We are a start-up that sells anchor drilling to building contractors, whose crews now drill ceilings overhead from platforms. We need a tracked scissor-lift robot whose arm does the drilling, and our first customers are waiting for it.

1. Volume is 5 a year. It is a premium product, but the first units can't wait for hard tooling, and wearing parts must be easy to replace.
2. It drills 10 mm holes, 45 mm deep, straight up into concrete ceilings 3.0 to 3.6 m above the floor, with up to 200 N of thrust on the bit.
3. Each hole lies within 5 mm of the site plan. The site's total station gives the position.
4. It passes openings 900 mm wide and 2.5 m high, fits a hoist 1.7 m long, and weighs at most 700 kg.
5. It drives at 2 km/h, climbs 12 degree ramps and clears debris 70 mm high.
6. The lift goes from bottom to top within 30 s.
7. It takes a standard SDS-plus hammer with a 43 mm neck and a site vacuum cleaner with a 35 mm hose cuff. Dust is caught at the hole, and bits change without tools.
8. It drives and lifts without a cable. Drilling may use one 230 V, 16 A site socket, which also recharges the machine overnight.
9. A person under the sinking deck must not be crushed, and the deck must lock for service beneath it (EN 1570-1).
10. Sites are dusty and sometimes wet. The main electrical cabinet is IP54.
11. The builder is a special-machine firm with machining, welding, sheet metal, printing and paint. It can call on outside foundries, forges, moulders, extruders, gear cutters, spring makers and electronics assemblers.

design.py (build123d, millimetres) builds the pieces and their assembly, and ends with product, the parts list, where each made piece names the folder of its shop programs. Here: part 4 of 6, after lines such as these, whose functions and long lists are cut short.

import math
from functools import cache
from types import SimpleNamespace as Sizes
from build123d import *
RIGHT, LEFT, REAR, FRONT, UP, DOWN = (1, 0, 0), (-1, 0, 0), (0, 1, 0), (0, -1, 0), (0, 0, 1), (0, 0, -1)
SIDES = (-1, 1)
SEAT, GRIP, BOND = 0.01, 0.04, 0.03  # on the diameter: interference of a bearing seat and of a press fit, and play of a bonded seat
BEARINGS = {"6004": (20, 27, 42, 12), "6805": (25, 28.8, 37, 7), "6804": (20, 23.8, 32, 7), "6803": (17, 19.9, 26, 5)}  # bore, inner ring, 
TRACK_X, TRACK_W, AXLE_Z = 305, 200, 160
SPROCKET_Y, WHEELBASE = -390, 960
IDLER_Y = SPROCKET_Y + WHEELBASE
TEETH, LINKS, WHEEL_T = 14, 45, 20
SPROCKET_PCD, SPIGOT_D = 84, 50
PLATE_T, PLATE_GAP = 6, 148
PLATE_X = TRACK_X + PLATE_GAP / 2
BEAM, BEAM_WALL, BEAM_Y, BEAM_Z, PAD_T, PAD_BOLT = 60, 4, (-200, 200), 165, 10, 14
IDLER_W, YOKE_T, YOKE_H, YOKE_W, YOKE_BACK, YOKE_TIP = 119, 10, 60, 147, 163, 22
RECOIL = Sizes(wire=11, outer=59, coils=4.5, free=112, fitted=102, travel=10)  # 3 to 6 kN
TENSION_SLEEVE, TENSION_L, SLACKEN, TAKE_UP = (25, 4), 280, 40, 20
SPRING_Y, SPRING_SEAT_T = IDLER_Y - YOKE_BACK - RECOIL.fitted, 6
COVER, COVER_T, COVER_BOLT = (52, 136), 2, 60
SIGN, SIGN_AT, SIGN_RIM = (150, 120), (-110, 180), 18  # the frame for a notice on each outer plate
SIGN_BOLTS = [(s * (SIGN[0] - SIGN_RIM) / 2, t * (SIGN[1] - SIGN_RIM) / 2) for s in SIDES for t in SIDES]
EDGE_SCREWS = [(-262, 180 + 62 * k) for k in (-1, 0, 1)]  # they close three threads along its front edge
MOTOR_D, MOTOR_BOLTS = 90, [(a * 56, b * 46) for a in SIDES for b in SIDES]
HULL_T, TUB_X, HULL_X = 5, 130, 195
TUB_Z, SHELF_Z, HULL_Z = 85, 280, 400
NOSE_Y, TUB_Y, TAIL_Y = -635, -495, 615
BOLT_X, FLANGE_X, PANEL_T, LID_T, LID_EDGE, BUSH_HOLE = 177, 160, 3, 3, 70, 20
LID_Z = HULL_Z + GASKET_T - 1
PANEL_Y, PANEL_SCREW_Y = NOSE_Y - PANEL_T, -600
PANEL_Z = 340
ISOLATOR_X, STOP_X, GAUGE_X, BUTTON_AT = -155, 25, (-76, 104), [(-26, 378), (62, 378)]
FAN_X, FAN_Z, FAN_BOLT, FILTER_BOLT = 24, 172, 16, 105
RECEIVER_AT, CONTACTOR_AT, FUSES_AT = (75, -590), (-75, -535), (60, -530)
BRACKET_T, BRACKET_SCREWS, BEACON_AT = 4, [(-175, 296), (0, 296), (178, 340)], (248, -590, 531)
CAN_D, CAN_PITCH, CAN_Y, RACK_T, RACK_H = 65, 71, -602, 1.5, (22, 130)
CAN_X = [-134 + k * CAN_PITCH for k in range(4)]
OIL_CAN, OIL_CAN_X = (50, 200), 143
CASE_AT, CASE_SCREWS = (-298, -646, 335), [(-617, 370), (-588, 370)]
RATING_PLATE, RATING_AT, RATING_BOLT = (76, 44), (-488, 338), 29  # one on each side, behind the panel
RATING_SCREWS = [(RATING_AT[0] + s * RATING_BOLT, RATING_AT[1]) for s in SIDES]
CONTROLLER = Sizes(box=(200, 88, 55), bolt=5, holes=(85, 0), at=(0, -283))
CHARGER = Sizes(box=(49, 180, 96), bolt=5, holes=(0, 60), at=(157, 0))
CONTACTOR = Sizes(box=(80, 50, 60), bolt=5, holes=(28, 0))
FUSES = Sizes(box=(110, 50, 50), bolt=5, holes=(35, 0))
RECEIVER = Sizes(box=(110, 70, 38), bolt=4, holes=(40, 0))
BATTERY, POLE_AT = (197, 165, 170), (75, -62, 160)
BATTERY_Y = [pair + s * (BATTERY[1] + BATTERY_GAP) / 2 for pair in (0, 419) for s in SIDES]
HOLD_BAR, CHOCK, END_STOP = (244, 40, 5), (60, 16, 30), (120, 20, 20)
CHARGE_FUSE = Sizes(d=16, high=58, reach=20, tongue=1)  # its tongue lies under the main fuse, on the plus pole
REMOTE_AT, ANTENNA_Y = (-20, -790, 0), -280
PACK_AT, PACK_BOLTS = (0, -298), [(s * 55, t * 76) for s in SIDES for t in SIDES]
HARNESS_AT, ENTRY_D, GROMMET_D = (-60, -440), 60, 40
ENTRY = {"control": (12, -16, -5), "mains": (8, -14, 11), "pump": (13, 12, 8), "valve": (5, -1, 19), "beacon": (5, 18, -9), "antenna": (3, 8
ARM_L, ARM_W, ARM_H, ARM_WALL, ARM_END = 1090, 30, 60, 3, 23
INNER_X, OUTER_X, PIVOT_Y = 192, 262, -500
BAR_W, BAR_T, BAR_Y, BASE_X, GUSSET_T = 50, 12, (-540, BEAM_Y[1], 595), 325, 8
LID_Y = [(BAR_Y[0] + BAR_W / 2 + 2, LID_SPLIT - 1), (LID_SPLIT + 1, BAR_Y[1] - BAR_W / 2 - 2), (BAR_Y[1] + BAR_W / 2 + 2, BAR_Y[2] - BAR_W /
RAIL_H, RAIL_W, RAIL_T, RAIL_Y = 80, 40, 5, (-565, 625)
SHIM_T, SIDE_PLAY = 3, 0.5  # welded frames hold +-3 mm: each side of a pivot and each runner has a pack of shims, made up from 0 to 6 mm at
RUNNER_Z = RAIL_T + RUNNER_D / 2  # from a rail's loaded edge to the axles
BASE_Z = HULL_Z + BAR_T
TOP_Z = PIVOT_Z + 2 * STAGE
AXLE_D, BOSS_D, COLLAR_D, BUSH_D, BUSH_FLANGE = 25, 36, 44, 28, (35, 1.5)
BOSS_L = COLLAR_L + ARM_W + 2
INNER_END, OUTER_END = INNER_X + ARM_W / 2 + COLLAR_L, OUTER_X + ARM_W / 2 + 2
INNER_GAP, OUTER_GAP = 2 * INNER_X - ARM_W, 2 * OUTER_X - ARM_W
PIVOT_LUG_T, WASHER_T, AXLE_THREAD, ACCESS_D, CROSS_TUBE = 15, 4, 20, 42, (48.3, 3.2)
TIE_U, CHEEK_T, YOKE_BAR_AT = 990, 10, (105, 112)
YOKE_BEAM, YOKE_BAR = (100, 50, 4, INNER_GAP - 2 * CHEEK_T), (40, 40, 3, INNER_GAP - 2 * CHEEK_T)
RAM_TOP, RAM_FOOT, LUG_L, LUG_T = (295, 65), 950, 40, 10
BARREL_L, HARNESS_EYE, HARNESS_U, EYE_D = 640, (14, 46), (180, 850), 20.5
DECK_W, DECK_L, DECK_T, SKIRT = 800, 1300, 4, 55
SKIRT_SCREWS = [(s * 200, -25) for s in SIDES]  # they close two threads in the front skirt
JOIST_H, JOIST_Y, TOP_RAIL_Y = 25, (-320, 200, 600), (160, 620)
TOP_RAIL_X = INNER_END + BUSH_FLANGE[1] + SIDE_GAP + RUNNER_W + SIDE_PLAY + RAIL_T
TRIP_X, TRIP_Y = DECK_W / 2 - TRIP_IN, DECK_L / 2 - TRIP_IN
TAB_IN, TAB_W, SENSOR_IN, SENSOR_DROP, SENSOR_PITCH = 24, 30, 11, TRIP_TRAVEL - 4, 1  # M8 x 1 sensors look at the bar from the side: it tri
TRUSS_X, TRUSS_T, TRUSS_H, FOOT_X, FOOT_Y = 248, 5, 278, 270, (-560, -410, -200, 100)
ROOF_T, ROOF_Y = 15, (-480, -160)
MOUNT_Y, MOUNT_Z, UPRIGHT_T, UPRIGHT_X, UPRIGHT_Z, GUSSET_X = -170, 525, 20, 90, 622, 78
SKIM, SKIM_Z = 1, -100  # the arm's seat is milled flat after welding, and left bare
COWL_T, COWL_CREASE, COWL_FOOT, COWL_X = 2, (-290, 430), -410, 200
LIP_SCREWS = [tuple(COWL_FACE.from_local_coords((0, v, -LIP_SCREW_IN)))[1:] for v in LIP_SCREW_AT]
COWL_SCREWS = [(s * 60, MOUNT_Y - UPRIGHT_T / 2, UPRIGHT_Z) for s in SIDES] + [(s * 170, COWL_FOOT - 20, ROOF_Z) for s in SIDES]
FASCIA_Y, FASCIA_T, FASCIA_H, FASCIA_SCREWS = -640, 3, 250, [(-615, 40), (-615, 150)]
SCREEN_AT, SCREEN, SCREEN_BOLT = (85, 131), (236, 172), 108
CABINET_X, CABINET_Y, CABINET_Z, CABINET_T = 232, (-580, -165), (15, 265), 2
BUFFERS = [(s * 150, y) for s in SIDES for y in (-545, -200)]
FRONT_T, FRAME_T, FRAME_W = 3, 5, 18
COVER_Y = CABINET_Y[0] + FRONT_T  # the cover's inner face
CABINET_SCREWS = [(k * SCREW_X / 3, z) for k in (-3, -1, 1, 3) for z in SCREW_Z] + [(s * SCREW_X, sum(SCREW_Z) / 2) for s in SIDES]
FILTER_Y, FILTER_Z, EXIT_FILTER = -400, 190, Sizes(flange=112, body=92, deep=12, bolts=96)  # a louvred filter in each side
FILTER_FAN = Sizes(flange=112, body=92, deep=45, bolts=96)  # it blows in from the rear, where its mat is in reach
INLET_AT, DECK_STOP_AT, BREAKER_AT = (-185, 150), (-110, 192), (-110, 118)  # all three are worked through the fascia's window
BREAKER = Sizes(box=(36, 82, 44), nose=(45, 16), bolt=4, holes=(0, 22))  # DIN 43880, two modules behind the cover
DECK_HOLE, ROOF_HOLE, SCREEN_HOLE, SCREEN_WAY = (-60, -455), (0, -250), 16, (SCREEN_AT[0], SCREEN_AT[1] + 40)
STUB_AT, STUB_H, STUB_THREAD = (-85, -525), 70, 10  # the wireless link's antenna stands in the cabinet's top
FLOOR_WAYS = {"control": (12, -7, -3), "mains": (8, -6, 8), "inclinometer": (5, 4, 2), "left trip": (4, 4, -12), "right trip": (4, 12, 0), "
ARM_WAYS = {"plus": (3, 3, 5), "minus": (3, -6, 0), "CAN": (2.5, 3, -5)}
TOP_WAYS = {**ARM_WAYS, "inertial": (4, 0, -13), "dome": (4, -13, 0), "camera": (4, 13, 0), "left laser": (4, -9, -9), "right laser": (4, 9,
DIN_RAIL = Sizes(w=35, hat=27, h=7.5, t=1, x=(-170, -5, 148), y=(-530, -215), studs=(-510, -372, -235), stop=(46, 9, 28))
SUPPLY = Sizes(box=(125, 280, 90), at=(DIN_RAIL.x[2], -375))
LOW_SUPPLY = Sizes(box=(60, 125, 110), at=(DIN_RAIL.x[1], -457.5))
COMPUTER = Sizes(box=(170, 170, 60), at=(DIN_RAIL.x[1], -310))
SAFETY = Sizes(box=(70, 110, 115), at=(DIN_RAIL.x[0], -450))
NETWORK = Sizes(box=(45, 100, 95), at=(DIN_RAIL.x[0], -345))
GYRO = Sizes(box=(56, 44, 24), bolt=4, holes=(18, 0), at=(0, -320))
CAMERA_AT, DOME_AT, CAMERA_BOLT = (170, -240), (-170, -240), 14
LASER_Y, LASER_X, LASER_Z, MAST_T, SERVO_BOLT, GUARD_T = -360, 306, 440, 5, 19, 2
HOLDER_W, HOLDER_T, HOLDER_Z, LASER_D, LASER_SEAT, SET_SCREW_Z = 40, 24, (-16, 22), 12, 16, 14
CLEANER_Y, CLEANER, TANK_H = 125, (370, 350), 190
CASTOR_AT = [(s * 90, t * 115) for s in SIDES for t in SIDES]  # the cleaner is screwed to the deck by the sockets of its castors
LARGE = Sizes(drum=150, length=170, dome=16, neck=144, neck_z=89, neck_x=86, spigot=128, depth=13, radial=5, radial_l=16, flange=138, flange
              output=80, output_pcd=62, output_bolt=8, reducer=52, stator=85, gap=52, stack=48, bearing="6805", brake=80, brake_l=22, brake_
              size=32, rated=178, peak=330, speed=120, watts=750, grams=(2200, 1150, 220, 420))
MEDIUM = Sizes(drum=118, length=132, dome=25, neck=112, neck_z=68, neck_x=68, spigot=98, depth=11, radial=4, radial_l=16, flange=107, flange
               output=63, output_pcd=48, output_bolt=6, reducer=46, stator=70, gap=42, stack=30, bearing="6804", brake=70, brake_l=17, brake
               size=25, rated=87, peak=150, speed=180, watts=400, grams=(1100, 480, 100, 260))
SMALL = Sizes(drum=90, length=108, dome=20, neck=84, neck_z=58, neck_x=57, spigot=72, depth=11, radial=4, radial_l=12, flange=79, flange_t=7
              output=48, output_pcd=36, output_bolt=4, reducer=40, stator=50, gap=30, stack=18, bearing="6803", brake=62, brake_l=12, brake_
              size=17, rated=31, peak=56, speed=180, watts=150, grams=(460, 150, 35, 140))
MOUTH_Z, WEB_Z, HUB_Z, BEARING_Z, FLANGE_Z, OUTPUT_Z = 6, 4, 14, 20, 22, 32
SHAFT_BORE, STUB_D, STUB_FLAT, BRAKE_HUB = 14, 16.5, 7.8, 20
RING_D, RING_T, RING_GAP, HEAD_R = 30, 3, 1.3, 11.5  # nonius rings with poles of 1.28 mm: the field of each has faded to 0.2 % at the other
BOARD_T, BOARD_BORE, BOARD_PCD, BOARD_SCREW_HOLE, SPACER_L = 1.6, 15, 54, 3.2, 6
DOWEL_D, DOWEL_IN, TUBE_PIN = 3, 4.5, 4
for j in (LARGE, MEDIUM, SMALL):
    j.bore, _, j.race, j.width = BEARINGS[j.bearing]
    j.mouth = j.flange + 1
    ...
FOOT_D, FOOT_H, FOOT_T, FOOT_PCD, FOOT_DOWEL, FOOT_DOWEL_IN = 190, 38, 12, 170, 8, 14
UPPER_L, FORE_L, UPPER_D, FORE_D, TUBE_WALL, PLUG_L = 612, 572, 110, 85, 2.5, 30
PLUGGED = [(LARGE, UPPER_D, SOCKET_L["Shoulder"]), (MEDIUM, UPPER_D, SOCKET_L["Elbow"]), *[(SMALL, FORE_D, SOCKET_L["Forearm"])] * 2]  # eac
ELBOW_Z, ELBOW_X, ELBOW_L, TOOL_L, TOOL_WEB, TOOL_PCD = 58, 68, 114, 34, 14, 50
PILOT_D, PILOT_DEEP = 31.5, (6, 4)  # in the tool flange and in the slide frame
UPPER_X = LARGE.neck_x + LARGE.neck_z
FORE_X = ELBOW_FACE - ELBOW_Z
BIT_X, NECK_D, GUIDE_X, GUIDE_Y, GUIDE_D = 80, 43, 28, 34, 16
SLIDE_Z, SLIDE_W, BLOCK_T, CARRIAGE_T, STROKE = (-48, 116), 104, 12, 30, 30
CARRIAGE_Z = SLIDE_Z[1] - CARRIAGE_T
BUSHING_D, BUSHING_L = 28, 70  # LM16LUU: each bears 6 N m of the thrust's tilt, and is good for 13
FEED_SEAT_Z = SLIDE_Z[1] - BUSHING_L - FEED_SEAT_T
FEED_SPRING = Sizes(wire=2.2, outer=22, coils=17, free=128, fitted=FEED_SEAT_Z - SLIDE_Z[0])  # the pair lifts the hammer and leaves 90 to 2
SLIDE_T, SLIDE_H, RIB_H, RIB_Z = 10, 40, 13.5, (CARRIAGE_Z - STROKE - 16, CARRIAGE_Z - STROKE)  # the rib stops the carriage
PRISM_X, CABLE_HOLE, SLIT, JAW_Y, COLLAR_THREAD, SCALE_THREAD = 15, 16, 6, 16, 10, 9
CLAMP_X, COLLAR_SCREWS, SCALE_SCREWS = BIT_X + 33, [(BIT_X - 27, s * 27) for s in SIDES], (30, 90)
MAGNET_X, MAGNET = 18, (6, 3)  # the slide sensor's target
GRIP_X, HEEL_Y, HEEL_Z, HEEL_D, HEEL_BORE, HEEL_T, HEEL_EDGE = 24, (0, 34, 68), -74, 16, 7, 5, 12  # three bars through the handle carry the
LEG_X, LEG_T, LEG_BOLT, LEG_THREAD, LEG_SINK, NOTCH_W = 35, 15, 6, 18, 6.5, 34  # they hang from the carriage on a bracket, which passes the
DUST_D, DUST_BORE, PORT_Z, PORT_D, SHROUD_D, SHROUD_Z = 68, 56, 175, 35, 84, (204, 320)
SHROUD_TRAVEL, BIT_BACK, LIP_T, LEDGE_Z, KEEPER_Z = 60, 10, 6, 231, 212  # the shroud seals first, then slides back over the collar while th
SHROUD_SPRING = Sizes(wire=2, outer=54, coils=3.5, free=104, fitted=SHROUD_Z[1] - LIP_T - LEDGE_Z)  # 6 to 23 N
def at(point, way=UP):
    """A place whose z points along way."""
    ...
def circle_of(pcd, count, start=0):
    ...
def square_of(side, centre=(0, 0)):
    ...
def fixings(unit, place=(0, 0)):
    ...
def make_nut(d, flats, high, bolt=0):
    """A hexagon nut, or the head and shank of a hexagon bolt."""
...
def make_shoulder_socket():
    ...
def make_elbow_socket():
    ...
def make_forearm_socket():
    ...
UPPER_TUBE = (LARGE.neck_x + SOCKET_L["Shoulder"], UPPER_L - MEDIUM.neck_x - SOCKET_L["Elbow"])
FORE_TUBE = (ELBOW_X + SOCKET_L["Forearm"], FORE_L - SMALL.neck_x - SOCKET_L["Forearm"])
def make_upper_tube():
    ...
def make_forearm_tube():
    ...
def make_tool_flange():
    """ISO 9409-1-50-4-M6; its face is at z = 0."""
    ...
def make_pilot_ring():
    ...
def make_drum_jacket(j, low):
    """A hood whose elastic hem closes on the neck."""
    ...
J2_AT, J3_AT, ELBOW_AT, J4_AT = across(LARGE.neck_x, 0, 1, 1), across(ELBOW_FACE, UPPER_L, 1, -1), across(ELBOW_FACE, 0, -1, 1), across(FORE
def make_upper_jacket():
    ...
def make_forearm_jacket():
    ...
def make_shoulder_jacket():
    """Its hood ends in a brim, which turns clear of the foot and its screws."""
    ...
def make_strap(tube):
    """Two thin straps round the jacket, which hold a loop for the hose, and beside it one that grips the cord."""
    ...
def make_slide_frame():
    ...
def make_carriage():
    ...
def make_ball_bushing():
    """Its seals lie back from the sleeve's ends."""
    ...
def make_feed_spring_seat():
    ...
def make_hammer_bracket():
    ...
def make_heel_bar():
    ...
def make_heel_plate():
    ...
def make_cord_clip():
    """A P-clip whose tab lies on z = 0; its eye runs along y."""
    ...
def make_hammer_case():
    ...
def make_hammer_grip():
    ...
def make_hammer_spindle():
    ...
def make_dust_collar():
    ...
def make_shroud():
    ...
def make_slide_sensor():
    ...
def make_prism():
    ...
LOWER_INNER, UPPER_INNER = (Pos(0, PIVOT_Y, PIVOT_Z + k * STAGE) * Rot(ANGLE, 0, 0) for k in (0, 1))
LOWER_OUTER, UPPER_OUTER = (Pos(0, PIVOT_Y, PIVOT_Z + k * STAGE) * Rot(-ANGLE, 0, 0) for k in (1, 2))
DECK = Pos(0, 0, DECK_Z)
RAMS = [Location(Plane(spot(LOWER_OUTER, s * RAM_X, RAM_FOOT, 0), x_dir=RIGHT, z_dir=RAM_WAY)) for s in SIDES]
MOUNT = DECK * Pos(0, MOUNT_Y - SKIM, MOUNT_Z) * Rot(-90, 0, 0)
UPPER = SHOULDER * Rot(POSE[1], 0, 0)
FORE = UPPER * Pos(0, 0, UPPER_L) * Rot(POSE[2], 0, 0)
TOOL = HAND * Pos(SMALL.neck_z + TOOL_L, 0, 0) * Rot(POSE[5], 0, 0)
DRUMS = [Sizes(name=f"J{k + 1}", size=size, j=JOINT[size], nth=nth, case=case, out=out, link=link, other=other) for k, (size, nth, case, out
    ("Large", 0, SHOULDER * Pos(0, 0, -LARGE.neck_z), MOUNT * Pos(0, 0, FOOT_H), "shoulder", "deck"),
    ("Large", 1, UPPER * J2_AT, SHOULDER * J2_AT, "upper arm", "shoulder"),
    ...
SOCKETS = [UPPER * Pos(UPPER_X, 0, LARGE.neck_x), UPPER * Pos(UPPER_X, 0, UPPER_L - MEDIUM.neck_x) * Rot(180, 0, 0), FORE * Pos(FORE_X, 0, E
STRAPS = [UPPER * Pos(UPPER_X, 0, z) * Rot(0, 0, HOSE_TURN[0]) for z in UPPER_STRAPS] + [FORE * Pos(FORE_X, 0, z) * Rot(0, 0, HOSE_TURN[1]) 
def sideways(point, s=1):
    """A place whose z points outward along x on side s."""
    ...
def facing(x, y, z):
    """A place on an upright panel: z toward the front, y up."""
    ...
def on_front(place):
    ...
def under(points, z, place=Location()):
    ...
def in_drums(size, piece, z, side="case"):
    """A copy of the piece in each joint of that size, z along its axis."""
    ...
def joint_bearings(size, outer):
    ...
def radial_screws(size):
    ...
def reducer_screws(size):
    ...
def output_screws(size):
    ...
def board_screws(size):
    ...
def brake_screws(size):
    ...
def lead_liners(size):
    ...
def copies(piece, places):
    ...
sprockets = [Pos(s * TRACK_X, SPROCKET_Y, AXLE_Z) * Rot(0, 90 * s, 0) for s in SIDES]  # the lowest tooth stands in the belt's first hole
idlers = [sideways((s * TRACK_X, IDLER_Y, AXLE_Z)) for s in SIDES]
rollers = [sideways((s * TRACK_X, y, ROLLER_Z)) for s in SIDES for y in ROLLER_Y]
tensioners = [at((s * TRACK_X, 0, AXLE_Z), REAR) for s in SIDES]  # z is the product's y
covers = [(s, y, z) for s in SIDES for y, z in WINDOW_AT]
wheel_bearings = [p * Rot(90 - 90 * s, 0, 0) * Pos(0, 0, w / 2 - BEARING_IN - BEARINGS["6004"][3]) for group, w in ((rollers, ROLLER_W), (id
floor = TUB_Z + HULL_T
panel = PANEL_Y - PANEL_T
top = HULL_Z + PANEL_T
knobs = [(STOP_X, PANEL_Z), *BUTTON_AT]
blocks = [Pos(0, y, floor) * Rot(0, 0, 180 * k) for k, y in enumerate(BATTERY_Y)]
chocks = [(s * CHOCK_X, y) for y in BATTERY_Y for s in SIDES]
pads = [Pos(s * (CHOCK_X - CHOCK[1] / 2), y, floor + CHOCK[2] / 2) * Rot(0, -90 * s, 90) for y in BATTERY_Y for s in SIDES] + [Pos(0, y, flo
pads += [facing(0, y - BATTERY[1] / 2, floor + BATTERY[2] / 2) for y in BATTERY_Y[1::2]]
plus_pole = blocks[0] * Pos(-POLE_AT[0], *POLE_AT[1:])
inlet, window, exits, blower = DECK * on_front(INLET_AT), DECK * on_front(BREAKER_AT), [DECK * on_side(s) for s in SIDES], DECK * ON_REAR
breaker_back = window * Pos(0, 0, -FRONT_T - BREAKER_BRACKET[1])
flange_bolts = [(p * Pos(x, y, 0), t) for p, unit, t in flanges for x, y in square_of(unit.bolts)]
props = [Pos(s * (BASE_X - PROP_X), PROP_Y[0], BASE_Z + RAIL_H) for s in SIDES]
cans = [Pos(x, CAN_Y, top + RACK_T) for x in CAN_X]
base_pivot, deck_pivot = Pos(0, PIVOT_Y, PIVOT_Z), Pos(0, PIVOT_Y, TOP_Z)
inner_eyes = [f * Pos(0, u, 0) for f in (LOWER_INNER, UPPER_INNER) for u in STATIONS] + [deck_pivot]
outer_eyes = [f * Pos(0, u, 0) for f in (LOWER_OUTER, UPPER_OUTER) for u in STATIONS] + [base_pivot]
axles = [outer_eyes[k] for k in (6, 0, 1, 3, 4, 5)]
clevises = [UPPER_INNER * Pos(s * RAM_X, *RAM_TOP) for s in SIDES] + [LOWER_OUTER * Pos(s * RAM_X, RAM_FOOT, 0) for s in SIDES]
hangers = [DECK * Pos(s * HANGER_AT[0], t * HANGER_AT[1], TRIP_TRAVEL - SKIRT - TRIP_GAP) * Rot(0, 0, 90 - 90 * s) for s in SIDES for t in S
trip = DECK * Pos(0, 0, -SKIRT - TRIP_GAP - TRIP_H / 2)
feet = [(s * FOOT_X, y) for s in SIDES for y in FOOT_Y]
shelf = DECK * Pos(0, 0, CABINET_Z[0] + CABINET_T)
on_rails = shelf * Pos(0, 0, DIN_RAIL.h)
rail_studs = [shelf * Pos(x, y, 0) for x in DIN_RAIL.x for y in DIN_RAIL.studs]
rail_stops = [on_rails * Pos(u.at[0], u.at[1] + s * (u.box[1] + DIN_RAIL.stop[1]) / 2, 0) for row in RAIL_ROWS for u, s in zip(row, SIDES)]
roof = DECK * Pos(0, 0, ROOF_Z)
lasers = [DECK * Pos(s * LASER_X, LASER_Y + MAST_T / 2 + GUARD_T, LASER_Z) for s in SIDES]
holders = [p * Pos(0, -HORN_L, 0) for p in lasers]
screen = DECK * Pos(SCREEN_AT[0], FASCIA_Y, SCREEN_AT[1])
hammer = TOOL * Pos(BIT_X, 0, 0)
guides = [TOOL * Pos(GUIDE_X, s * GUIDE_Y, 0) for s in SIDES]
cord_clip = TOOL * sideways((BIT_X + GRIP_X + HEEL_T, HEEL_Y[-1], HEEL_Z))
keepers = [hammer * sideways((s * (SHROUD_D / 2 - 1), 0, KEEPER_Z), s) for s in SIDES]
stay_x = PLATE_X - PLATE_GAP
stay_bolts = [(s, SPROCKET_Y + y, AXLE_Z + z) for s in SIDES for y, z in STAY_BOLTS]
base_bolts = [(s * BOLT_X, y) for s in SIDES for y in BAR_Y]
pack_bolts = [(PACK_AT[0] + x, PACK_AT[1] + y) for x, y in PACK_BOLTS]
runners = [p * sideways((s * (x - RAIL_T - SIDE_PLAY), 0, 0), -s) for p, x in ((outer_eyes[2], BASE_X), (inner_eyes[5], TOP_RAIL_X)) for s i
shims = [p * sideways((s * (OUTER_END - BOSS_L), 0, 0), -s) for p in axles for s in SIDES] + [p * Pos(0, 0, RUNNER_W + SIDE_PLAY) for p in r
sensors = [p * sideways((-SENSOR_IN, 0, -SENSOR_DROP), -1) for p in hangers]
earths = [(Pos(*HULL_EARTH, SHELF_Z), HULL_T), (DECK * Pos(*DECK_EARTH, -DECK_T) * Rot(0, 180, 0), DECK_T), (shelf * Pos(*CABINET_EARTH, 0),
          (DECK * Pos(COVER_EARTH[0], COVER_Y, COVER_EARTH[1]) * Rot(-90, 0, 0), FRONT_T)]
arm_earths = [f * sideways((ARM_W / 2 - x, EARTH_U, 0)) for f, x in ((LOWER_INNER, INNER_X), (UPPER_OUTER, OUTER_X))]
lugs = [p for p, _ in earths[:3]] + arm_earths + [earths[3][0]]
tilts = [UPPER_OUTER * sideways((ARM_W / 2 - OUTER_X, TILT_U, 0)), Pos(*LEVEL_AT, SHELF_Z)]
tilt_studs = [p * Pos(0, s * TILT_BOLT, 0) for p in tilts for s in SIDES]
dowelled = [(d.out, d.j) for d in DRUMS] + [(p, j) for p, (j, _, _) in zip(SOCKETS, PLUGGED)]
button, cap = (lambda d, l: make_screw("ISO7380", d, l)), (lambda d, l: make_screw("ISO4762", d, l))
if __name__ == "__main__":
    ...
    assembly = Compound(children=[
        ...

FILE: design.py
        *copies(button(5, 8), [sideways((s * (PLATE_X + PLATE_T + COVER_T), y, z + t * COVER_BOLT), s) for s, y, z in covers for t in SIDES]),  # Track cover screw
        *copies(make_sign_frame(), [Pos(s * (PLATE_X + PLATE_T + COVER_T / 2), *SIGN_AT) for s in SIDES]),  # Sign frame
        *copies(button(5, 8), [sideways((s * (PLATE_X + PLATE_T + COVER_T), SIGN_AT[0] + y, SIGN_AT[1] + z), s) for s in SIDES for y, z in SIGN_BOLTS]),  # Sign screw
        *copies(button(10, 16), [sideways((s * (PLATE_X + PLATE_T), y, z), s) for s in SIDES for y, z in EDGE_SCREWS]),  # Edge screw
        *copies(make_rating_plate(), [Pos(s * (HULL_X + COVER_T / 2), *RATING_AT) for s in SIDES]),  # Rating plate
        *copies(button(5, 8), [sideways((s * (HULL_X + COVER_T), y, z), s) for s in SIDES for y, z in RATING_SCREWS]),  # Rating plate screw
        *copies(make_gearmotor(), [sideways((s * TUB_X, SPROCKET_Y, AXLE_Z), s) for s in SIDES]),  # Gearmotor
        *copies(make_gearmotor_output(), [p * Pos(0, 0, -WHEEL_T / 2) for p in sprockets]),  # Gearmotor output
        *copies(cap(8, 16), [sideways((s * (TUB_X - HULL_T), SPROCKET_Y + a, AXLE_Z + b), -s) for s in SIDES for a, b in MOTOR_BOLTS]),  # Gearmotor screw
        *copies(make_gearbox_stay(), [Pos(s * (stay_x + PLATE_T / 2), SPROCKET_Y, AXLE_Z) for s in SIDES]),  # Gearbox stay
        *copies(cap(10, 25), [sideways((s * (stay_x + PLATE_T), y, z), s) for s, y, z in stay_bolts]),  # Stay screw
        *copies(make_nut(10, 16, 11.4), [sideways((s * (stay_x - PLATE_T), y, z), -s) for s, y, z in stay_bolts]),  # Stay nut
        *copies(make_sprocket(), sprockets),  # Sprocket
        *copies(cap(10, 35), [p * Pos(x, y, WHEEL_T / 2) for p in sprockets for x, y in circle_of(SPROCKET_PCD, 6)]),  # Sprocket screw
        *copies(make_track_roller(), rollers),  # Track roller
        *copies(make_roller_axle(), rollers),  # Roller axle
        *copies(cap(10, 25), [p * Rot(90 - 90 * s, 0, 0) * Pos(0, 0, PLATE_GAP / 2 + PLATE_T) for p in rollers for s in SIDES]),  # Roller screw
        *copies(make_bearing("6004", False), wheel_bearings),  # Wheel bearing inner
        *copies(make_bearing("6004", True), wheel_bearings),  # Wheel bearing outer
        *copies(make_wheel_spacer(), [p * Pos(0, 0, BEARINGS["6004"][3]) for p in wheel_bearings]),  # Wheel spacer
        *copies(make_idler_hub(), idlers),  # Idler hub
        *copies(make_idler_disc(), idlers),  # Idler disc
        *copies(make_idler_axle(), idlers),  # Idler axle
        *copies(make_idler_yoke(), [Pos(s * TRACK_X, IDLER_Y, AXLE_Z) for s in SIDES]),  # Idler yoke
        *copies(make_guide_bush(), [p * Rot(90 - 90 * s, 0, 0) * Pos(0, 0, YOKE_W / 2) for p in idlers for s in SIDES]),  # Guide bush
        *copies(cap(10, 35), [p * Rot(90 - 90 * s, 0, 0) * Pos(0, 0, YOKE_W / 2 + 10) for p in idlers for s in SIDES]),  # Idler screw
        *[p * Pos(0, 0, SPRING_Y) * make_ring(RECOIL.outer - 2 * RECOIL.wire, RECOIL.outer, RECOIL.fitted) for p in tensioners],  # Recoil spring
        *[p * Pos(0, 0, SPRING_Y - SPRING_SEAT_T) * make_spring_seat() for p in tensioners],  # Spring seat
        *[p * Pos(0, 0, SPRING_Y) * make_stop_tube() for p in tensioners],  # Stop tube
        *[p * Pos(0, 0, IDLER_Y - YOKE_BACK + YOKE_T) * make_nut(16, 24, 10, TENSION_L) for p in tensioners],  # Tension bolt
        *[p * at((0, 0, SPRING_Y - SPRING_SEAT_T), DOWN) * make_nut(16, 24, 19.6) for p in tensioners],  # Tension nut
        *[p * at((0, 0, BEAM_Y[1] + t * BEAM / 2), (0, 0, t)) * make_nut(16, 24, 8) for p in tensioners for t in SIDES],  # Adjusting nut
        *copies(make_track_belt(), [Pos(s * TRACK_X, SPROCKET_Y, AXLE_Z) for s in SIDES]),  # Track belt
        *copies(make_battery(), blocks),  # Battery
        *copies(make_battery_pad(), pads),  # Battery pad
        plus_pole * make_charge_fuse(),  # Charge fuse-1
        plus_pole * Pos(0, 0, CHARGE_FUSE.tongue) * make_main_fuse(),  # Main fuse-1
        *copies(make_battery_bar(), [Pos(0, y, floor + BATTERY[2]) for y in BATTERY_Y]),  # Battery bar
        *copies(cap(8, 160), [Pos(x, y, floor + BATTERY[2] + HOLD_BAR[2]) for x, y in chocks]),  # Battery screw
        Pos(*CONTROLLER.at, floor) * make_unit(CONTROLLER),  # Traction controller-1
        *copies(button(5, 16), under(fixings(CONTROLLER, CONTROLLER.at), TUB_Z) + under(fixings(CONTACTOR, CONTACTOR_AT) + fixings(FUSES, FUSES_AT) + fixings(CHARGER, CHARGER.at), SHELF_Z - HULL_T)),  # Controller screw
        Pos(*CHARGER.at, SHELF_Z) * make_unit(CHARGER),  # Charger-1
        Pos(*CONTACTOR_AT, SHELF_Z) * make_unit(CONTACTOR),  # Contactor-1
        Pos(*FUSES_AT, SHELF_Z) * make_unit(FUSES),  # Fuse box-1
        Pos(*RECEIVER_AT, SHELF_Z - HULL_T) * Rot(0, 180, 0) * make_unit(RECEIVER),  # Radio receiver-1
        *copies(button(4, 12), [Pos(x, y, SHELF_Z) for x, y in fixings(RECEIVER, RECEIVER_AT)]),  # Receiver screw
        *copies(make_cable_bush(), [at((*RECEIVER_AT, SHELF_Z), DOWN), Pos(BEACON_AT) * Pos(0, 0, -BRACKET_T)]),  # Cable bush
        *[p * Pos(0, 0, -t) * make_stud(6, 16) for p, t in earths],  # Earth stud
        *copies(make_ring_lug(), lugs),  # Earth lug
        *[p * Pos(0, 0, 1) * make_nut(6, 10, 7) for p in lugs],  # Earth nut
        *copies(make_fan(), [Pos(s * FAN_X, TUB_Y, FAN_Z) * Rot(-90, 0, 0) * Rot(0, 0, 90) for s in SIDES]),  # Fan
        *copies(button(4, 16), [facing(x, TUB_Y - HULL_T, z) for s in SIDES for x, z in square_of(2 * FAN_BOLT, (s * FAN_X, FAN_Z))]),  # Fan screw
        Pos(0, TUB_Y, FAN_Z) * make_fan_filter(),  # Fan filter-1
        *copies(button(5, 16), [facing(s * FILTER_BOLT, TUB_Y - HULL_T, FAN_Z) for s in SIDES]),  # Filter screw
        make_control_panel(),  # Control panel-1
        *copies(button(5, 10), [Pos(s * BOLT_X, PANEL_SCREW_Y, top + RACK_T) for s in SIDES] + under([(s * BOLT_X, PANEL_SCREW_Y) for s in SIDES], SHELF_Z - HULL_T - PANEL_T)),  # Panel screw
        facing(ISOLATOR_X, panel, PANEL_Z) * make_isolator(),  # Isolator-1
        *[p * Pos(0, 0, 5) * button(4, 16) for p, _ in flange_bolts],  # Flange screw
        *[p * at((0, 0, -t), DOWN) * make_nut(4, 7, 5) for p, t in flange_bolts],  # Flange nut
        *copies(make_panel_part("stop"), [facing(STOP_X, panel, PANEL_Z), DECK * on_front(DECK_STOP_AT)]),  # Stop button
        *copies(make_panel_part("button"), [facing(x, panel, z) for x, z in BUTTON_AT]),  # Push button
        *copies(make_panel_part("gauge"), [facing(x, panel, PANEL_Z) for x in GAUGE_X]),  # Gauge
        *copies(make_nut(22, 27, 6), [at((x, PANEL_Y, z), REAR) for x, z in knobs] + [DECK * at((DECK_STOP_AT[0], COVER_Y, DECK_STOP_AT[1]), REAR)]),  # Panel nut
        *copies(make_ring(52, 60, 8), [at((x, PANEL_Y, PANEL_Z), REAR) for x in GAUGE_X]),  # Gauge ring
        make_beacon_bracket(),  # Beacon bracket-1
        *copies(button(6, 12), [facing(x, panel - BRACKET_T, z) for x, z in BRACKET_SCREWS]),  # Bracket screw
        *copies(make_clinch_nut(6), [at((x, PANEL_Y, z), REAR) for x, z in BRACKET_SCREWS] + under(pack_bolts, LID_Z)),  # Clinch nut
        Pos(BEACON_AT) * make_beacon_base(),  # Beacon base-1
        Pos(BEACON_AT) * Pos(0, 0, 26) * make_beacon_lens(),  # Beacon lens-1
        *copies(button(5, 16), under([(BEACON_AT[0] + s * 30, BEACON_AT[1]) for s in SIDES], BEACON_AT[2] - BRACKET_T)),  # Beacon screw
        Pos(0, CAN_Y, top) * make_can_rack(),  # Can rack-1
        *copies(make_can_divider(), [Pos(CAN_X[0] + (k - 0.5) * CAN_PITCH, CAN_Y, top) for k in range(5)]),  # Can divider
        *copies(make_spray_can(), cans),  # Spray can
        cans[0] * Pos(0, 0, 220) * make_can_cap(),  # White can cap-1
        cans[1] * Pos(0, 0, 220) * make_can_cap(),  # Green can cap-1
        cans[2] * Pos(0, 0, 220) * make_can_cap(),  # Red can cap-1
        cans[3] * Pos(0, 0, 220) * make_can_cap(),  # Blue can cap-1
        Pos(OIL_CAN_X, CAN_Y, top + RACK_T) * make_oil_can(),  # Oil can-1
        make_case_bracket(),  # Case bracket-1
        Pos(CASE_AT) * make_case(),  # Instrument case-1
        *copies(button(5, 10), [at((-HULL_X - HULL_T, y, z), LEFT) for y, z in CASE_SCREWS]),  # Case bracket screw
        *copies(button(6, 20), under([(CASE_AT[0] + s * 45, PANEL_SCREW_Y - 10) for s in SIDES], CASE_AT[2] - HULL_T)),  # Case screw
        Pos(REMOTE_AT) * make_remote_case(),  # Remote case-1
        Pos(REMOTE_AT) * Pos(0, 0, 100) * make_remote_top(),  # Remote top-1
        Pos(0, 0, LID_Z) * make_lid(LID_Y[0]),  # Front lid-1
        Pos(0, 0, HULL_Z) * make_gasket(LID_Y[0]),  # Front gasket-1
        Pos(0, 0, LID_Z) * make_lid(LID_Y[1]),  # Battery hatch-1
        Pos(0, 0, HULL_Z) * make_gasket(LID_Y[1]),  # Hatch gasket-1
        Pos(0, 0, LID_Z) * make_lid(LID_Y[2]),  # Rear lid-1
        Pos(0, 0, HULL_Z) * make_gasket(LID_Y[2]),  # Rear gasket-1
        *copies(button(5, 12), [Pos(x, y, LID_Z + LID_T) for span in LID_Y for x, y in lid_screws(span)]),  # Lid screw
        Pos(*HARNESS_AT, LID_Z) * make_cable_entry(ENTRY_D, LID_T, *ENTRY.values()),  # Lid grommet-1
        Pos(*PACK_AT, LID_Z + LID_T) * make_power_pack(),  # Power pack-1
        *copies(button(6, 16), [Pos(x, y, LID_Z + LID_T + 6) for x, y in pack_bolts]),  # Power pack screw
        *copies(make_base_bar(), [Pos(0, y, HULL_Z) for y in BAR_Y]),  # Base bar
        *copies(make_base_gusset(), [Pos(0, y, HULL_Z) * Rot(0, 0, 90 - 90 * s) for s in SIDES for y in BAR_Y[::2]]),  # Base gusset
        *copies(make_rail(RAIL_Y, True), [Pos(s * BASE_X, 0, BASE_Z + RAIL_H / 2) * Rot(0, 90 + 90 * s, 0) for s in SIDES]),  # Base rail
        *copies(make_prop_pin(), props),  # Prop pin
        *copies(make_base_lug(), [base_pivot * Pos(s * (OUTER_GAP + PIVOT_LUG_T) / 2, 0, 0) for s in SIDES]),  # Base lug
        *copies(cap(8, 30), [Pos(x, y, BASE_Z) for x, y in base_bolts]),  # Base screw
        *copies(make_nut(8, 13, 9.2), under(base_bolts, HULL_Z - HULL_T)),  # Base nut
        Pos(BASE_X - 17, ANTENNA_Y, BASE_Z + RAIL_H) * make_antenna(),  # Antenna-1
        *copies(make_scissor_arm(), [f * Pos(s * x, 0, 0) for f, x in ((LOWER_INNER, INNER_X), (UPPER_INNER, INNER_X), (LOWER_OUTER, OUTER_X), (UPPER_OUTER, OUTER_X)) for s in SIDES]),  # Scissor arm
        *copies(make_inner_boss(), [p * sideways((s * INNER_END, 0, 0), -s) for p in inner_eyes for s in SIDES]),  # Inner boss
        *copies(make_pivot_bush(), [p * sideways((s * INNER_END, 0, 0), -s) for p in inner_eyes for s in SIDES]),  # Pivot bush
        *copies(make_outer_boss(), [p * sideways((s * (OUTER_END - BOSS_L), 0, 0), s) for p in outer_eyes for s in SIDES]),  # Outer boss
        *copies(make_cross_tube(), [p * sideways((-INNER_GAP / 2, 0, 0)) for p in inner_eyes[:6]]),  # Cross tube
        *copies(make_harness_tie(), [f * Pos(-x, u, 0) for f, x in ((LOWER_INNER, INNER_X), (UPPER_OUTER, OUTER_X)) for u in HARNESS_U]),  # Harness tie
        *copies(make_stud(6, 16), arm_earths + tilt_studs),  # Weld stud
        *copies(make_inclinometer(), tilts),  # Inclinometer
        *[p * Pos(0, 0, 4) * make_nut(6, 10, 7) for p in tilt_studs],  # Inclinometer nut
        *copies(make_frame_tie(), [f * Pos(0, TIE_U, 0) for f in (LOWER_INNER, UPPER_INNER)]),  # Frame tie
        LOWER_OUTER * Pos(0, RAM_FOOT + LUG_L + BEAM / 2, 0) * make_heel_beam(),  # Heel beam-1
        *copies(make_yoke_cheek(), [UPPER_INNER * Pos(s * (INNER_GAP - CHEEK_T) / 2, 0, 0) for s in SIDES]),  # Yoke cheek
        UPPER_INNER * Pos(0, RAM_TOP[0] - LUG_L - YOKE_BEAM[0] / 2, RAM_TOP[1]) * make_yoke_beam(),  # Yoke beam-1
        UPPER_INNER * Pos(0, *YOKE_BAR_AT) * make_yoke_bar(),  # Yoke bar-1
        *copies(make_ram_lug(), [p * Rot(180 * (k // 2), 0, 0) * Pos(s * (CLEVIS - LUG_T / 2), 0, 0) for k, p in enumerate(clevises) for s in SIDES]),  # Cylinder lug
        *copies(make_ram_pin(), [p * Rot(0, 90 * s, 0) for p, s in zip(clevises, SIDES * 2)]),  # Cylinder pin
        *copies(make_clip(), [p * Rot(0, 90 * s, 0) * Pos(0, 0, CLEVIS + 0.32) for p, s in zip(clevises, SIDES * 2)]),  # Pin clip
        *copies(make_ram_barrel(), RAMS),  # Cylinder barrel
        *copies(make_ram_rod(), RAMS),  # Cylinder rod
        *copies(make_pivot_axle(), [p * Rot(0, 90, 0) for p in axles]),  # Pivot axle
        *copies(make_axle_washer(), [p * sideways((s * OUTER_END, 0, 0), s) for p in axles for s in SIDES]),  # Axle washer
        *copies(button(8, 20), [p * sideways((s * (OUTER_END + WASHER_T), 0, 0), s) for p in axles for s in SIDES]),  # Axle screw
        *copies(make_ring(AXLE_D + 0.2, BUSH_FLANGE[0], SHIM_T), shims),  # Shim pack
        outer_eyes[2] * Rot(0, 90, 0) * make_lower_runner_axle(),  # Lower runner axle-1
        inner_eyes[5] * Rot(0, 90, 0) * make_upper_runner_axle(),  # Upper runner axle-1
        *copies(make_runner(), runners),  # Runner
        *copies(make_thrust_disc(), runners),  # Thrust disc
        DECK * make_deck(),  # Deck-1
        *copies(button(5, 8), [DECK * facing(x, -DECK_L / 2, z) for x, z in SKIRT_SCREWS]),  # Skirt screw
        DECK * Pos(*DECK_HOLE, -DECK_T) * make_grommet(GROMMET_D, DECK_T),  # Deck grommet-1
        *copies(make_deck_joist(), [DECK * Pos(0, y, -DECK_T - JOIST_H / 2) for y in JOIST_Y]),  # Deck joist
        *copies(make_rail(TOP_RAIL_Y), [Pos(s * TOP_RAIL_X, 0, TOP_Z + RUNNER_Z - RAIL_H / 2) * Rot(0, 90 + 90 * s, 0) for s in SIDES]),  # Deck rail
        *copies(make_deck_lug(), [deck_pivot * Pos(s * (INNER_X + (ARM_W - PIVOT_LUG_T) / 2), 0, 0) * Rot(0, 180, 0) for s in SIDES]),  # Deck lug
        *copies(make_hanger_tab(), hangers),  # Hanger tab
        *copies(make_shoulder_screw(), [p * Rot(180, 0, 0) for p in hangers]),  # Hanger screw
        *copies(make_sensor_tab(), [p * Pos(-TAB_IN, 0, 0) for p in hangers]),  # Sensor tab
        *copies(make_pin(8, 35), sensors),  # Trip sensor
        *copies(make_nut(8, 13, 4), [p * Pos(0, 0, TAB_IN + LUG_T - SENSOR_IN) for p in sensors]),  # Sensor nut
        *copies(make_trip_bar(2 * TRIP_Y, True), [trip * Rot(0, 0, 90 - 90 * s) * Pos(TRIP_X, 0, 0) for s in SIDES]),  # Trip side bar
        *copies(make_trip_bar(2 * TRIP_X, False), [trip * Rot(0, 0, 90 * s) * Pos(TRIP_Y, 0, 0) for s in SIDES]),  # Trip end bar
        DECK * make_truss(-1),  # Left truss-1
        DECK * make_truss(1),  # Right truss-1
        *copies(cap(8, 20), [DECK * Pos(x, y, TRUSS_T) for x, y in feet]),  # Foot screw
        *copies(make_nut(8, 13, 9.2), under(feet, -DECK_T, DECK)),  # Foot nut
        DECK * Pos(0, 0, TRUSS_H) * make_roof_plate(),  # Roof plate-1
        DECK * Pos(*ROOF_HOLE, TRUSS_H) * make_grommet(GROMMET_D, ROOF_T),  # Roof grommet-1
        DECK * Pos(0, MOUNT_Y, MOUNT_Z) * make_upright(),  # Upright-1
        *copies(make_gusset(), [DECK * Pos(s * (GUSSET_X + GUSSET_T / 2), 0, 0) for s in SIDES]),  # Gusset
        DECK * make_cowl(),  # Cowl-1
        *copies(button(5, 12), [DECK * Pos(x, y, z + COWL_T) for x, y, z in COWL_SCREWS]),  # Cowl screw
        *copies(button(5, 10), [DECK * sideways((s * (GUSSET_X + GUSSET_T + COWL_T), y, z), s) for s in SIDES for y, z in LIP_SCREWS]),  # Lip screw
        DECK * make_fascia(),  # Fascia-1
        *copies(button(5, 10), [DECK * sideways((s * (TRUSS_X + FASCIA_T), y, z), s) for s in SIDES for y, z in FASCIA_SCREWS]),  # Fascia screw
        screen * make_screen_frame(),  # Screen frame-1
        screen * make_screen_glass(),  # Screen glass-1
        *copies(button(4, 10), [screen * at((s * SCREEN_BOLT, FASCIA_T, t * 60), REAR) for s in SIDES for t in SIDES]),  # Screen screw
        DECK * make_cabinet_body(),  # Cabinet body-1
        DECK * make_cabinet_top(),  # Cabinet top-1
        DECK * make_cabinet_frame(),  # Cabinet frame-1
        DECK * make_cabinet_gasket(),  # Cabinet gasket-1
        DECK * make_cabinet_cover(),  # Cabinet cover-1
        DECK * Pos(*DECK_HOLE, CABINET_Z[0]) * make_cable_entry(GROMMET_D, CABINET_T, *FLOOR_WAYS.values()),  # Cabinet grommet-1
        DECK * Pos(*ROOF_HOLE, CABINET_Z[1] - CABINET_T) * make_cable_entry(GROMMET_D, CABINET_T, *TOP_WAYS.values()),  # Top grommet-1
        DECK * Pos(*STUB_AT, CABINET_Z[1]) * make_stub_antenna(),  # Stub antenna-1
        DECK * at((*STUB_AT, CABINET_Z[1] - CABINET_T), DOWN) * make_nut(8, 13, 4),  # Antenna nut-1
        DECK * on_front(SCREEN_WAY) * Rot(180, 0, 0) * make_cable_entry(SCREEN_HOLE, FRONT_T, (5, 0, 0)),  # Screen grommet-1
        *copies(button(4, 10), [DECK * on_front(p) for p in CABINET_SCREWS]),  # Cabinet screw
        blower * make_louvred_filter(FILTER_FAN),  # Filter fan-1

        *copies(make_louvred_filter(EXIT_FILTER), exits),  # Exit filter
        *copies(make_ring(6, 30, CABINET_Z[0]), [DECK * Pos(x, y, 0) for x, y in BUFFERS]),  # Rubber mount
        *copies(button(6, 10), under(BUFFERS, -DECK_T, DECK)),  # Lower mount screw
        *copies(button(6, 8), [shelf * Pos(x, y, 0) for x, y in BUFFERS]),  # Upper mount screw
        *copies(make_stud(4, 8), [p * Pos(0, 0, -CABINET_T) for p in rail_studs]),  # Rail stud
        *copies(make_din_rail(), [shelf * Pos(x, 0, 0) for x in DIN_RAIL.x]),  # Unit rail
        *copies(make_nut(4, 7, 3.2), [p * Pos(0, 0, DIN_RAIL.t) for p in rail_studs]),  # Cabinet nut
        on_rails * Pos(*SUPPLY.at, 0) * make_rail_unit(SUPPLY),  # Arm supply-1
        on_rails * Pos(*LOW_SUPPLY.at, 0) * make_rail_unit(LOW_SUPPLY),  # Control supply-1
        on_rails * Pos(*COMPUTER.at, 0) * make_rail_unit(COMPUTER),  # Computer-1
        on_rails * Pos(*SAFETY.at, 0) * make_rail_unit(SAFETY),  # Safety controller-1
        on_rails * Pos(*NETWORK.at, 0) * make_rail_unit(NETWORK),  # Network switch-1
        *copies(make_rail_stop(), rail_stops),  # Rail stop
        breaker_back * make_mains_breaker(),  # Mains breaker-1
        window * Pos(0, 0, -FRONT_T) * make_breaker_bracket(),  # Breaker bracket-1
        *copies(button(4, 10), under(fixings(BREAKER), -CABINET_T, breaker_back)),  # Unit screw
        window * make_breaker_window(),  # Breaker window-1
        window * make_breaker_flap(),  # Breaker flap-1
        inlet * make_mains_inlet(),  # Mains inlet-1
        roof * Pos(*GYRO.at, 0) * make_unit(GYRO),  # Inertial unit-1
        roof * Pos(*CAMERA_AT, 0) * make_camera(),  # Camera-1
        roof * Pos(*DOME_AT, 0) * make_dome_camera(),  # Dome camera-1
        *copies(button(4, 25), under(fixings(GYRO, GYRO.at) + camera_holes(CAMERA_AT) + camera_holes(DOME_AT), -ROOF_T, roof)),  # Sensor screw
        *copies(make_laser_mast(), [DECK * Pos(0, LASER_Y, 0) * Rot(0, 0, 90 - 90 * s) for s in SIDES]),  # Laser mast
        *copies(make_laser_guard(), [p * Pos(0, -GUARD_T, 0) for p in lasers]),  # Laser guard
        *copies(make_servo_case(), lasers),  # Laser servo
        *copies(make_servo_horn(), lasers),  # Laser servo horn
        *copies(button(4, 16), [p * facing(s * SERVO_BOLT, -GUARD_T - MAST_T, 0) for p in lasers for s in SIDES]),  # Servo screw
        *copies(make_laser_holder(), holders),  # Laser holder
        *copies(cap(3, 30), [p * facing(s * HORN_BOLT, -HOLDER_T, 0) for p in holders for s in SIDES]),  # Holder screw
        *copies(make_pin(LASER_D, 30), [p * Pos(0, -HOLDER_T / 2, HOLDER_Z[1] - LASER_SEAT) for p in holders]),  # Line laser
        *copies(make_set_screw(4, 6), [p * facing(0, -HOLDER_T, SET_SCREW_Z) for p in holders]),  # Laser set screw
        DECK * Pos(0, CLEANER_Y, 0) * make_cleaner_tank(),  # Cleaner tank-1
        DECK * Pos(0, CLEANER_Y, TANK_H) * make_cleaner_head(),  # Cleaner head-1
        *copies(button(8, 16), under([(u, CLEANER_Y + v) for u, v in CASTOR_AT], -DECK_T, DECK)),  # Cleaner screw
        MOUNT * make_arm_base(),  # Arm base-1
        MOUNT * Pos(0, 0, SKIM - UPRIGHT_T) * make_cable_entry(GROMMET_D, UPRIGHT_T - SKIM, *ARM_WAYS.values()),  # Upright grommet-1
        *copies(cap(8, 30), [MOUNT * Pos(x, y, FOOT_T) for x, y in circle_of(FOOT_PCD, 4, 45)]),  # Arm base screw
        *copies(make_pin(FOOT_DOWEL, 24), [MOUNT * Pos(x, y, -FOOT_DOWEL_IN) for x, y in circle_of(FOOT_PCD, 2, 90)]),  # Foot dowel
        *in_drums("Large", make_housing(LARGE), 0),  # Large housing
        *in_drums("Large", make_motor_can(LARGE), 0),  # Large motor can
        *in_drums("Large", make_stator(LARGE), LARGE.stator_z),  # Large stator
        *in_drums("Large", make_rotor(LARGE), LARGE.stator_z + 3),  # Large rotor
        *in_drums("Large", make_rotor_shaft(LARGE), 0),  # Large rotor shaft
        *joint_bearings("Large", False),  # Large bearing inner
        *joint_bearings("Large", True),  # Large bearing outer
        *in_drums("Large", make_reducer_case(LARGE), 0),  # Large reducer
        *in_drums("Large", make_reducer_output(LARGE), 0, "out"),  # Large reducer output
        *in_drums("Large", make_wave_generator(LARGE), OUTPUT_Z + 0.2),  # Large wave generator
        *reducer_screws("Large"),  # Large reducer screw
        *in_drums("Large", make_seal(LARGE), MOUTH_Z + 1),  # Large seal
        *in_drums("Large", make_output_flange(LARGE), 0, "out"),  # Large output flange
        *output_screws("Large"),  # Large output screw
        *in_drums("Large", make_cable_sleeve(LARGE), WEB_Z, "out"),  # Large cable sleeve
        *in_drums("Large", make_brake(LARGE), LARGE.brake_z),  # Large brake
        *in_drums("Large", make_brake_disc(), LARGE.brake_z),  # Large brake disc
        *in_drums("Large", make_brake_hub(), LARGE.brake_z),  # Large brake hub
        *brake_screws("Large"),  # Large brake screw
        *lead_liners("Large"),  # Large lead liner
        *board_screws("Large"),  # Large board screw
        *in_drums("Large", make_joint_cap(LARGE), LARGE.length),  # Large cap
        *radial_screws("Large"),  # Large radial screw
        *in_drums("Medium", make_housing(MEDIUM), 0),  # Medium housing
        *in_drums("Medium", make_motor_can(MEDIUM), 0),  # Medium motor can
        *in_drums("Medium", make_stator(MEDIUM), MEDIUM.stator_z),  # Medium stator
        *in_drums("Medium", make_rotor(MEDIUM), MEDIUM.stator_z + 3),  # Medium rotor
        *in_drums("Medium", make_rotor_shaft(MEDIUM), 0),  # Medium rotor shaft
        *joint_bearings("Medium", False),  # Medium bearing inner
        *joint_bearings("Medium", True),  # Medium bearing outer
        *in_drums("Medium", make_reducer_case(MEDIUM), 0),  # Medium reducer
        *in_drums("Medium", make_reducer_output(MEDIUM), 0, "out"),  # Medium reducer output
        *in_drums("Medium", make_wave_generator(MEDIUM), OUTPUT_Z + 0.2),  # Medium wave generator
        *reducer_screws("Medium"),  # Medium reducer screw
        *in_drums("Medium", make_seal(MEDIUM), MOUTH_Z + 1),  # Medium seal
        *in_drums("Medium", make_output_flange(MEDIUM), 0, "out"),  # Medium output flange
        *output_screws("Medium"),  # Medium output screw
        *in_drums("Medium", make_cable_sleeve(MEDIUM), WEB_Z, "out"),  # Medium cable sleeve
        *in_drums("Medium", make_brake(MEDIUM), MEDIUM.brake_z),  # Medium brake
        *in_drums("Medium", make_brake_disc(), MEDIUM.brake_z),  # Medium brake disc
        *in_drums("Medium", make_brake_hub(), MEDIUM.brake_z),  # Medium brake hub
        *brake_screws("Medium"),  # Medium brake screw
        *lead_liners("Medium"),  # Medium lead liner
        *board_screws("Medium"),  # Medium board screw
        *in_drums("Medium", make_joint_cap(MEDIUM), MEDIUM.length),  # Medium cap
        *radial_screws("Medium"),  # Medium radial screw
        *in_drums("Small", make_housing(SMALL), 0),  # Small housing
        *in_drums("Small", make_motor_can(SMALL), 0),  # Small motor can
        *in_drums("Small", make_stator(SMALL), SMALL.stator_z),  # Small stator
        *in_drums("Small", make_rotor(SMALL), SMALL.stator_z + 3),  # Small rotor
        *in_drums("Small", make_rotor_shaft(SMALL), 0),  # Small rotor shaft
        *joint_bearings("Small", False),  # Small bearing inner
        *joint_bearings("Small", True),  # Small bearing outer
        *in_drums("Small", make_reducer_case(SMALL), 0),  # Small reducer
        *in_drums("Small", make_reducer_output(SMALL), 0, "out"),  # Small reducer output
        *in_drums("Small", make_wave_generator(SMALL), OUTPUT_Z + 0.2),  # Small wave generator
        *reducer_screws("Small"),  # Small reducer screw
        *in_drums("Small", make_seal(SMALL), MOUTH_Z + 1),  # Small seal
        *in_drums("Small", make_output_flange(SMALL), 0, "out"),  # Small output flange
        *output_screws("Small"),  # Small output screw
        *in_drums("Small", make_cable_sleeve(SMALL), WEB_Z, "out"),  # Small cable sleeve
        *in_drums("Small", make_brake(SMALL), SMALL.brake_z),  # Small brake
        *in_drums("Small", make_brake_disc(), SMALL.brake_z),  # Small brake disc
        *in_drums("Small", make_brake_hub(), SMALL.brake_z),  # Small brake hub
        *brake_screws("Small"),  # Small brake screw
        *lead_liners("Small"),  # Small lead liner
        *board_screws("Small"),  # Small board screw
        *in_drums("Small", make_joint_cap(SMALL), SMALL.length),  # Small cap
        *radial_screws("Small"),  # Small radial screw
        *[d.case * Pos(0, 0, d.j.board_z) * make_power_board() for d in DRUMS[:3]],  # Power board
        *[d.case * Pos(0, 0, d.j.board_z) * make_joint_board() for d in DRUMS[3:]],  # Joint board
        *[d.case * Pos(0, 0, d.j.board_z - SPACER_L) * make_gap_pad() for d in DRUMS[:3]],  # Gap pad
        *[d.case * Pos(0, 0, d.j.board_z) * make_sleeve_bush() for d in DRUMS],  # Sleeve bush
        *[d.case * Pos(x, y, d.j.board_z - SPACER_L) * make_board_spacer() for d in DRUMS for x, y in circle_of(BOARD_PCD, 3, 60)],  # Board spacer
        *[d.case * Pos(0, 0, d.j.board_z - RING_GAP - RING_T) * make_ring(STUB_D + BOND, RING_D, RING_T) for d in DRUMS],  # Motor encoder ring
        *[d.out * Pos(0, 0, d.j.board_z + BOARD_T + RING_GAP) * make_output_ring() for d in DRUMS],  # Output encoder ring
        *[d.case * Pos(-d.j.pcd / 2, 0, d.j.seat + DOWEL_IN - 12) * make_pin(DOWEL_D, 12) for d in DRUMS],  # Reducer dowel
        *[d.out * Pos(x, y, HUB_Z + DOWEL_IN - 8) * make_pin(DOWEL_D, 8) for d in DRUMS for x, y in circle_of(d.j.output_pcd, 1, 30)],  # Output dowel
        *[p * Pos(*j.dowel, DOWEL_IN - 8) * make_pin(DOWEL_D, 8) for p, j in dowelled],  # Spigot dowel
        *[p * at((tube / 2, 0, length + PLUG_L / 2), LEFT) * make_pin(TUBE_PIN, 8) for p, (_, tube, length) in zip(SOCKETS, PLUGGED)],  # Tube pin
        *[d.case * Pos(x, y, d.j.length + 3) * button(3, 8) for d in DRUMS for x, y in circle_of(d.j.cap_pcd, 3, 60)],  # Cap screw
        SOCKETS[0] * make_shoulder_socket(),  # Shoulder socket-1
        UPPER * Pos(UPPER_X, 0, UPPER_TUBE[0]) * make_upper_tube(),  # Upper tube-1
        SOCKETS[1] * make_elbow_socket(),  # Elbow socket-1
        FORE * ELBOW_AT * make_elbow(),  # Elbow-1
        *copies(make_forearm_socket(), SOCKETS[2:]),  # Forearm socket
        FORE * Pos(FORE_X, 0, FORE_TUBE[0]) * Rot(0, 0, 180) * make_forearm_tube(),  # Forearm tube-1
        TOOL * Rot(0, 90, 0) * Rot(0, 0, 180) * make_tool_flange(),  # Tool flange-1
        TOOL * sideways((-TOOL_WEB, 0, 0)) * make_cable_entry(CABLE_HOLE, TOOL_WEB - PILOT_DEEP[0], (4, 0, 0)),  # Tool grommet-1
        DRUMS[0].case * make_shoulder_jacket(),  # Shoulder jacket-1
        UPPER * make_upper_jacket(),  # Upper jacket-1
        FORE * make_forearm_jacket(),  # Forearm jacket-1
        *copies(make_drum_jacket(SMALL, 1), [d.case for d in DRUMS[4:]]),  # Wrist jacket
        *copies(make_strap(UPPER_D), STRAPS[:2]),  # Upper strap
        *copies(make_strap(FORE_D), STRAPS[2:]),  # Forearm strap
        TOOL * make_slide_frame(),  # Slide frame-1
        TOOL * sideways((-6, 0, TOOL_PCD / 2)) * make_pin(6, 12),  # Tool dowel-1
        TOOL * sideways((-PILOT_DEEP[0], 0, 0)) * make_pilot_ring(),  # Pilot ring-1
        *copies(cap(6, 20), [TOOL * sideways((SLIDE_T, y, z)) for y, z in circle_of(TOOL_PCD, 4, 45)]),  # Tool screw
        *copies(make_ring(10, GUIDE_D, SLIDE_Z[1] - SLIDE_Z[0] + 2 * BLOCK_T), [p * Pos(0, 0, SLIDE_Z[0] - BLOCK_T) for p in guides]),  # Guide rod
        *copies(make_ring(FEED_SPRING.outer - 2 * FEED_SPRING.wire, FEED_SPRING.outer, FEED_SPRING.fitted), [p * Pos(0, 0, SLIDE_Z[0]) for p in guides]),  # Feed spring
        TOOL * Pos(0, 0, CARRIAGE_Z) * make_carriage(),  # Carriage-1
        *copies(make_ball_bushing(), [p * Pos(0, 0, SLIDE_Z[1] - BUSHING_L) for p in guides]),  # Ball bushing
        *copies(make_feed_spring_seat(), [p * Pos(0, 0, FEED_SEAT_Z) for p in guides]),  # Feed spring seat
        TOOL * facing(CLAMP_X, -JAW_Y, CARRIAGE_Z + CARRIAGE_T / 2) * cap(6, 30),  # Clamp screw-1
        TOOL * at((MAGNET_X, -SLIDE_W / 2, CARRIAGE_Z + CARRIAGE_T / 2), REAR) * make_pin(*MAGNET),  # Slide magnet-1
        TOOL * Pos(LEG_X, 0, 0) * make_hammer_bracket(),  # Hammer bracket-1
        *copies(cap(6, 40), [TOOL * Pos(LEG_X, s * LEG_BOLT, SLIDE_Z[1] - LEG_SINK) for s in SIDES]),  # Hammer bracket screw
        *copies(make_heel_bar(), [TOOL * sideways((LEG_X + LEG_T / 2, y, HEEL_Z)) for y in HEEL_Y]),  # Heel bar
        TOOL * Pos(BIT_X + GRIP_X, 0, HEEL_Z) * make_heel_plate(),  # Heel plate-1
        cord_clip * make_cord_clip(),  # Cord clip-1
        *copies(cap(6, 80), [TOOL * sideways((BIT_X + GRIP_X + HEEL_T, y, HEEL_Z)) for y in HEEL_Y[:-1]] + [cord_clip * Pos(0, 0, 1)]),  # Heel screw
        hammer * make_hammer_case(),  # Hammer case-1
        hammer * make_hammer_grip(),  # Hammer grip-1
        hammer * make_hammer_spindle(),  # Hammer spindle-1
        hammer * Pos(0, 0, SLIDE_Z[1]) * make_dust_collar(),  # Dust collar-1
        *copies(button(4, 12), [TOOL * Pos(x, y, SLIDE_Z[1] + 5) for x, y in COLLAR_SCREWS]),  # Collar screw
        hammer * Pos(0, 0, SHROUD_Z[0]) * make_shroud(),  # Shroud-1
        hammer * Pos(0, 0, LEDGE_Z) * make_ring(SHROUD_SPRING.outer - 2 * SHROUD_SPRING.wire, SHROUD_SPRING.outer, SHROUD_SPRING.fitted),  # Shroud spring-1
        *copies(make_insert(3, 6), keepers),  # Shroud insert
        *copies(button(3, 10), keepers),  # Shroud screw
        TOOL * Pos(0, -SLIDE_W / 2, 0) * make_slide_sensor(),  # Slide sensor-1
        *copies(cap(3, 20), [TOOL * facing(SLIDE_T / 2, -SLIDE_W / 2 - 14, z) for z in SCALE_SCREWS]),  # Slide sensor screw
        TOOL * Pos(PRISM_X, 0, SLIDE_Z[1] + BLOCK_T) * make_prism(),  # Prism-1
    ])

    YELLOW, GREY, LIGHT, BLACK = "#e6bd1e paint", "#454a53 paint", "#7b838e paint", "#17171a paint"
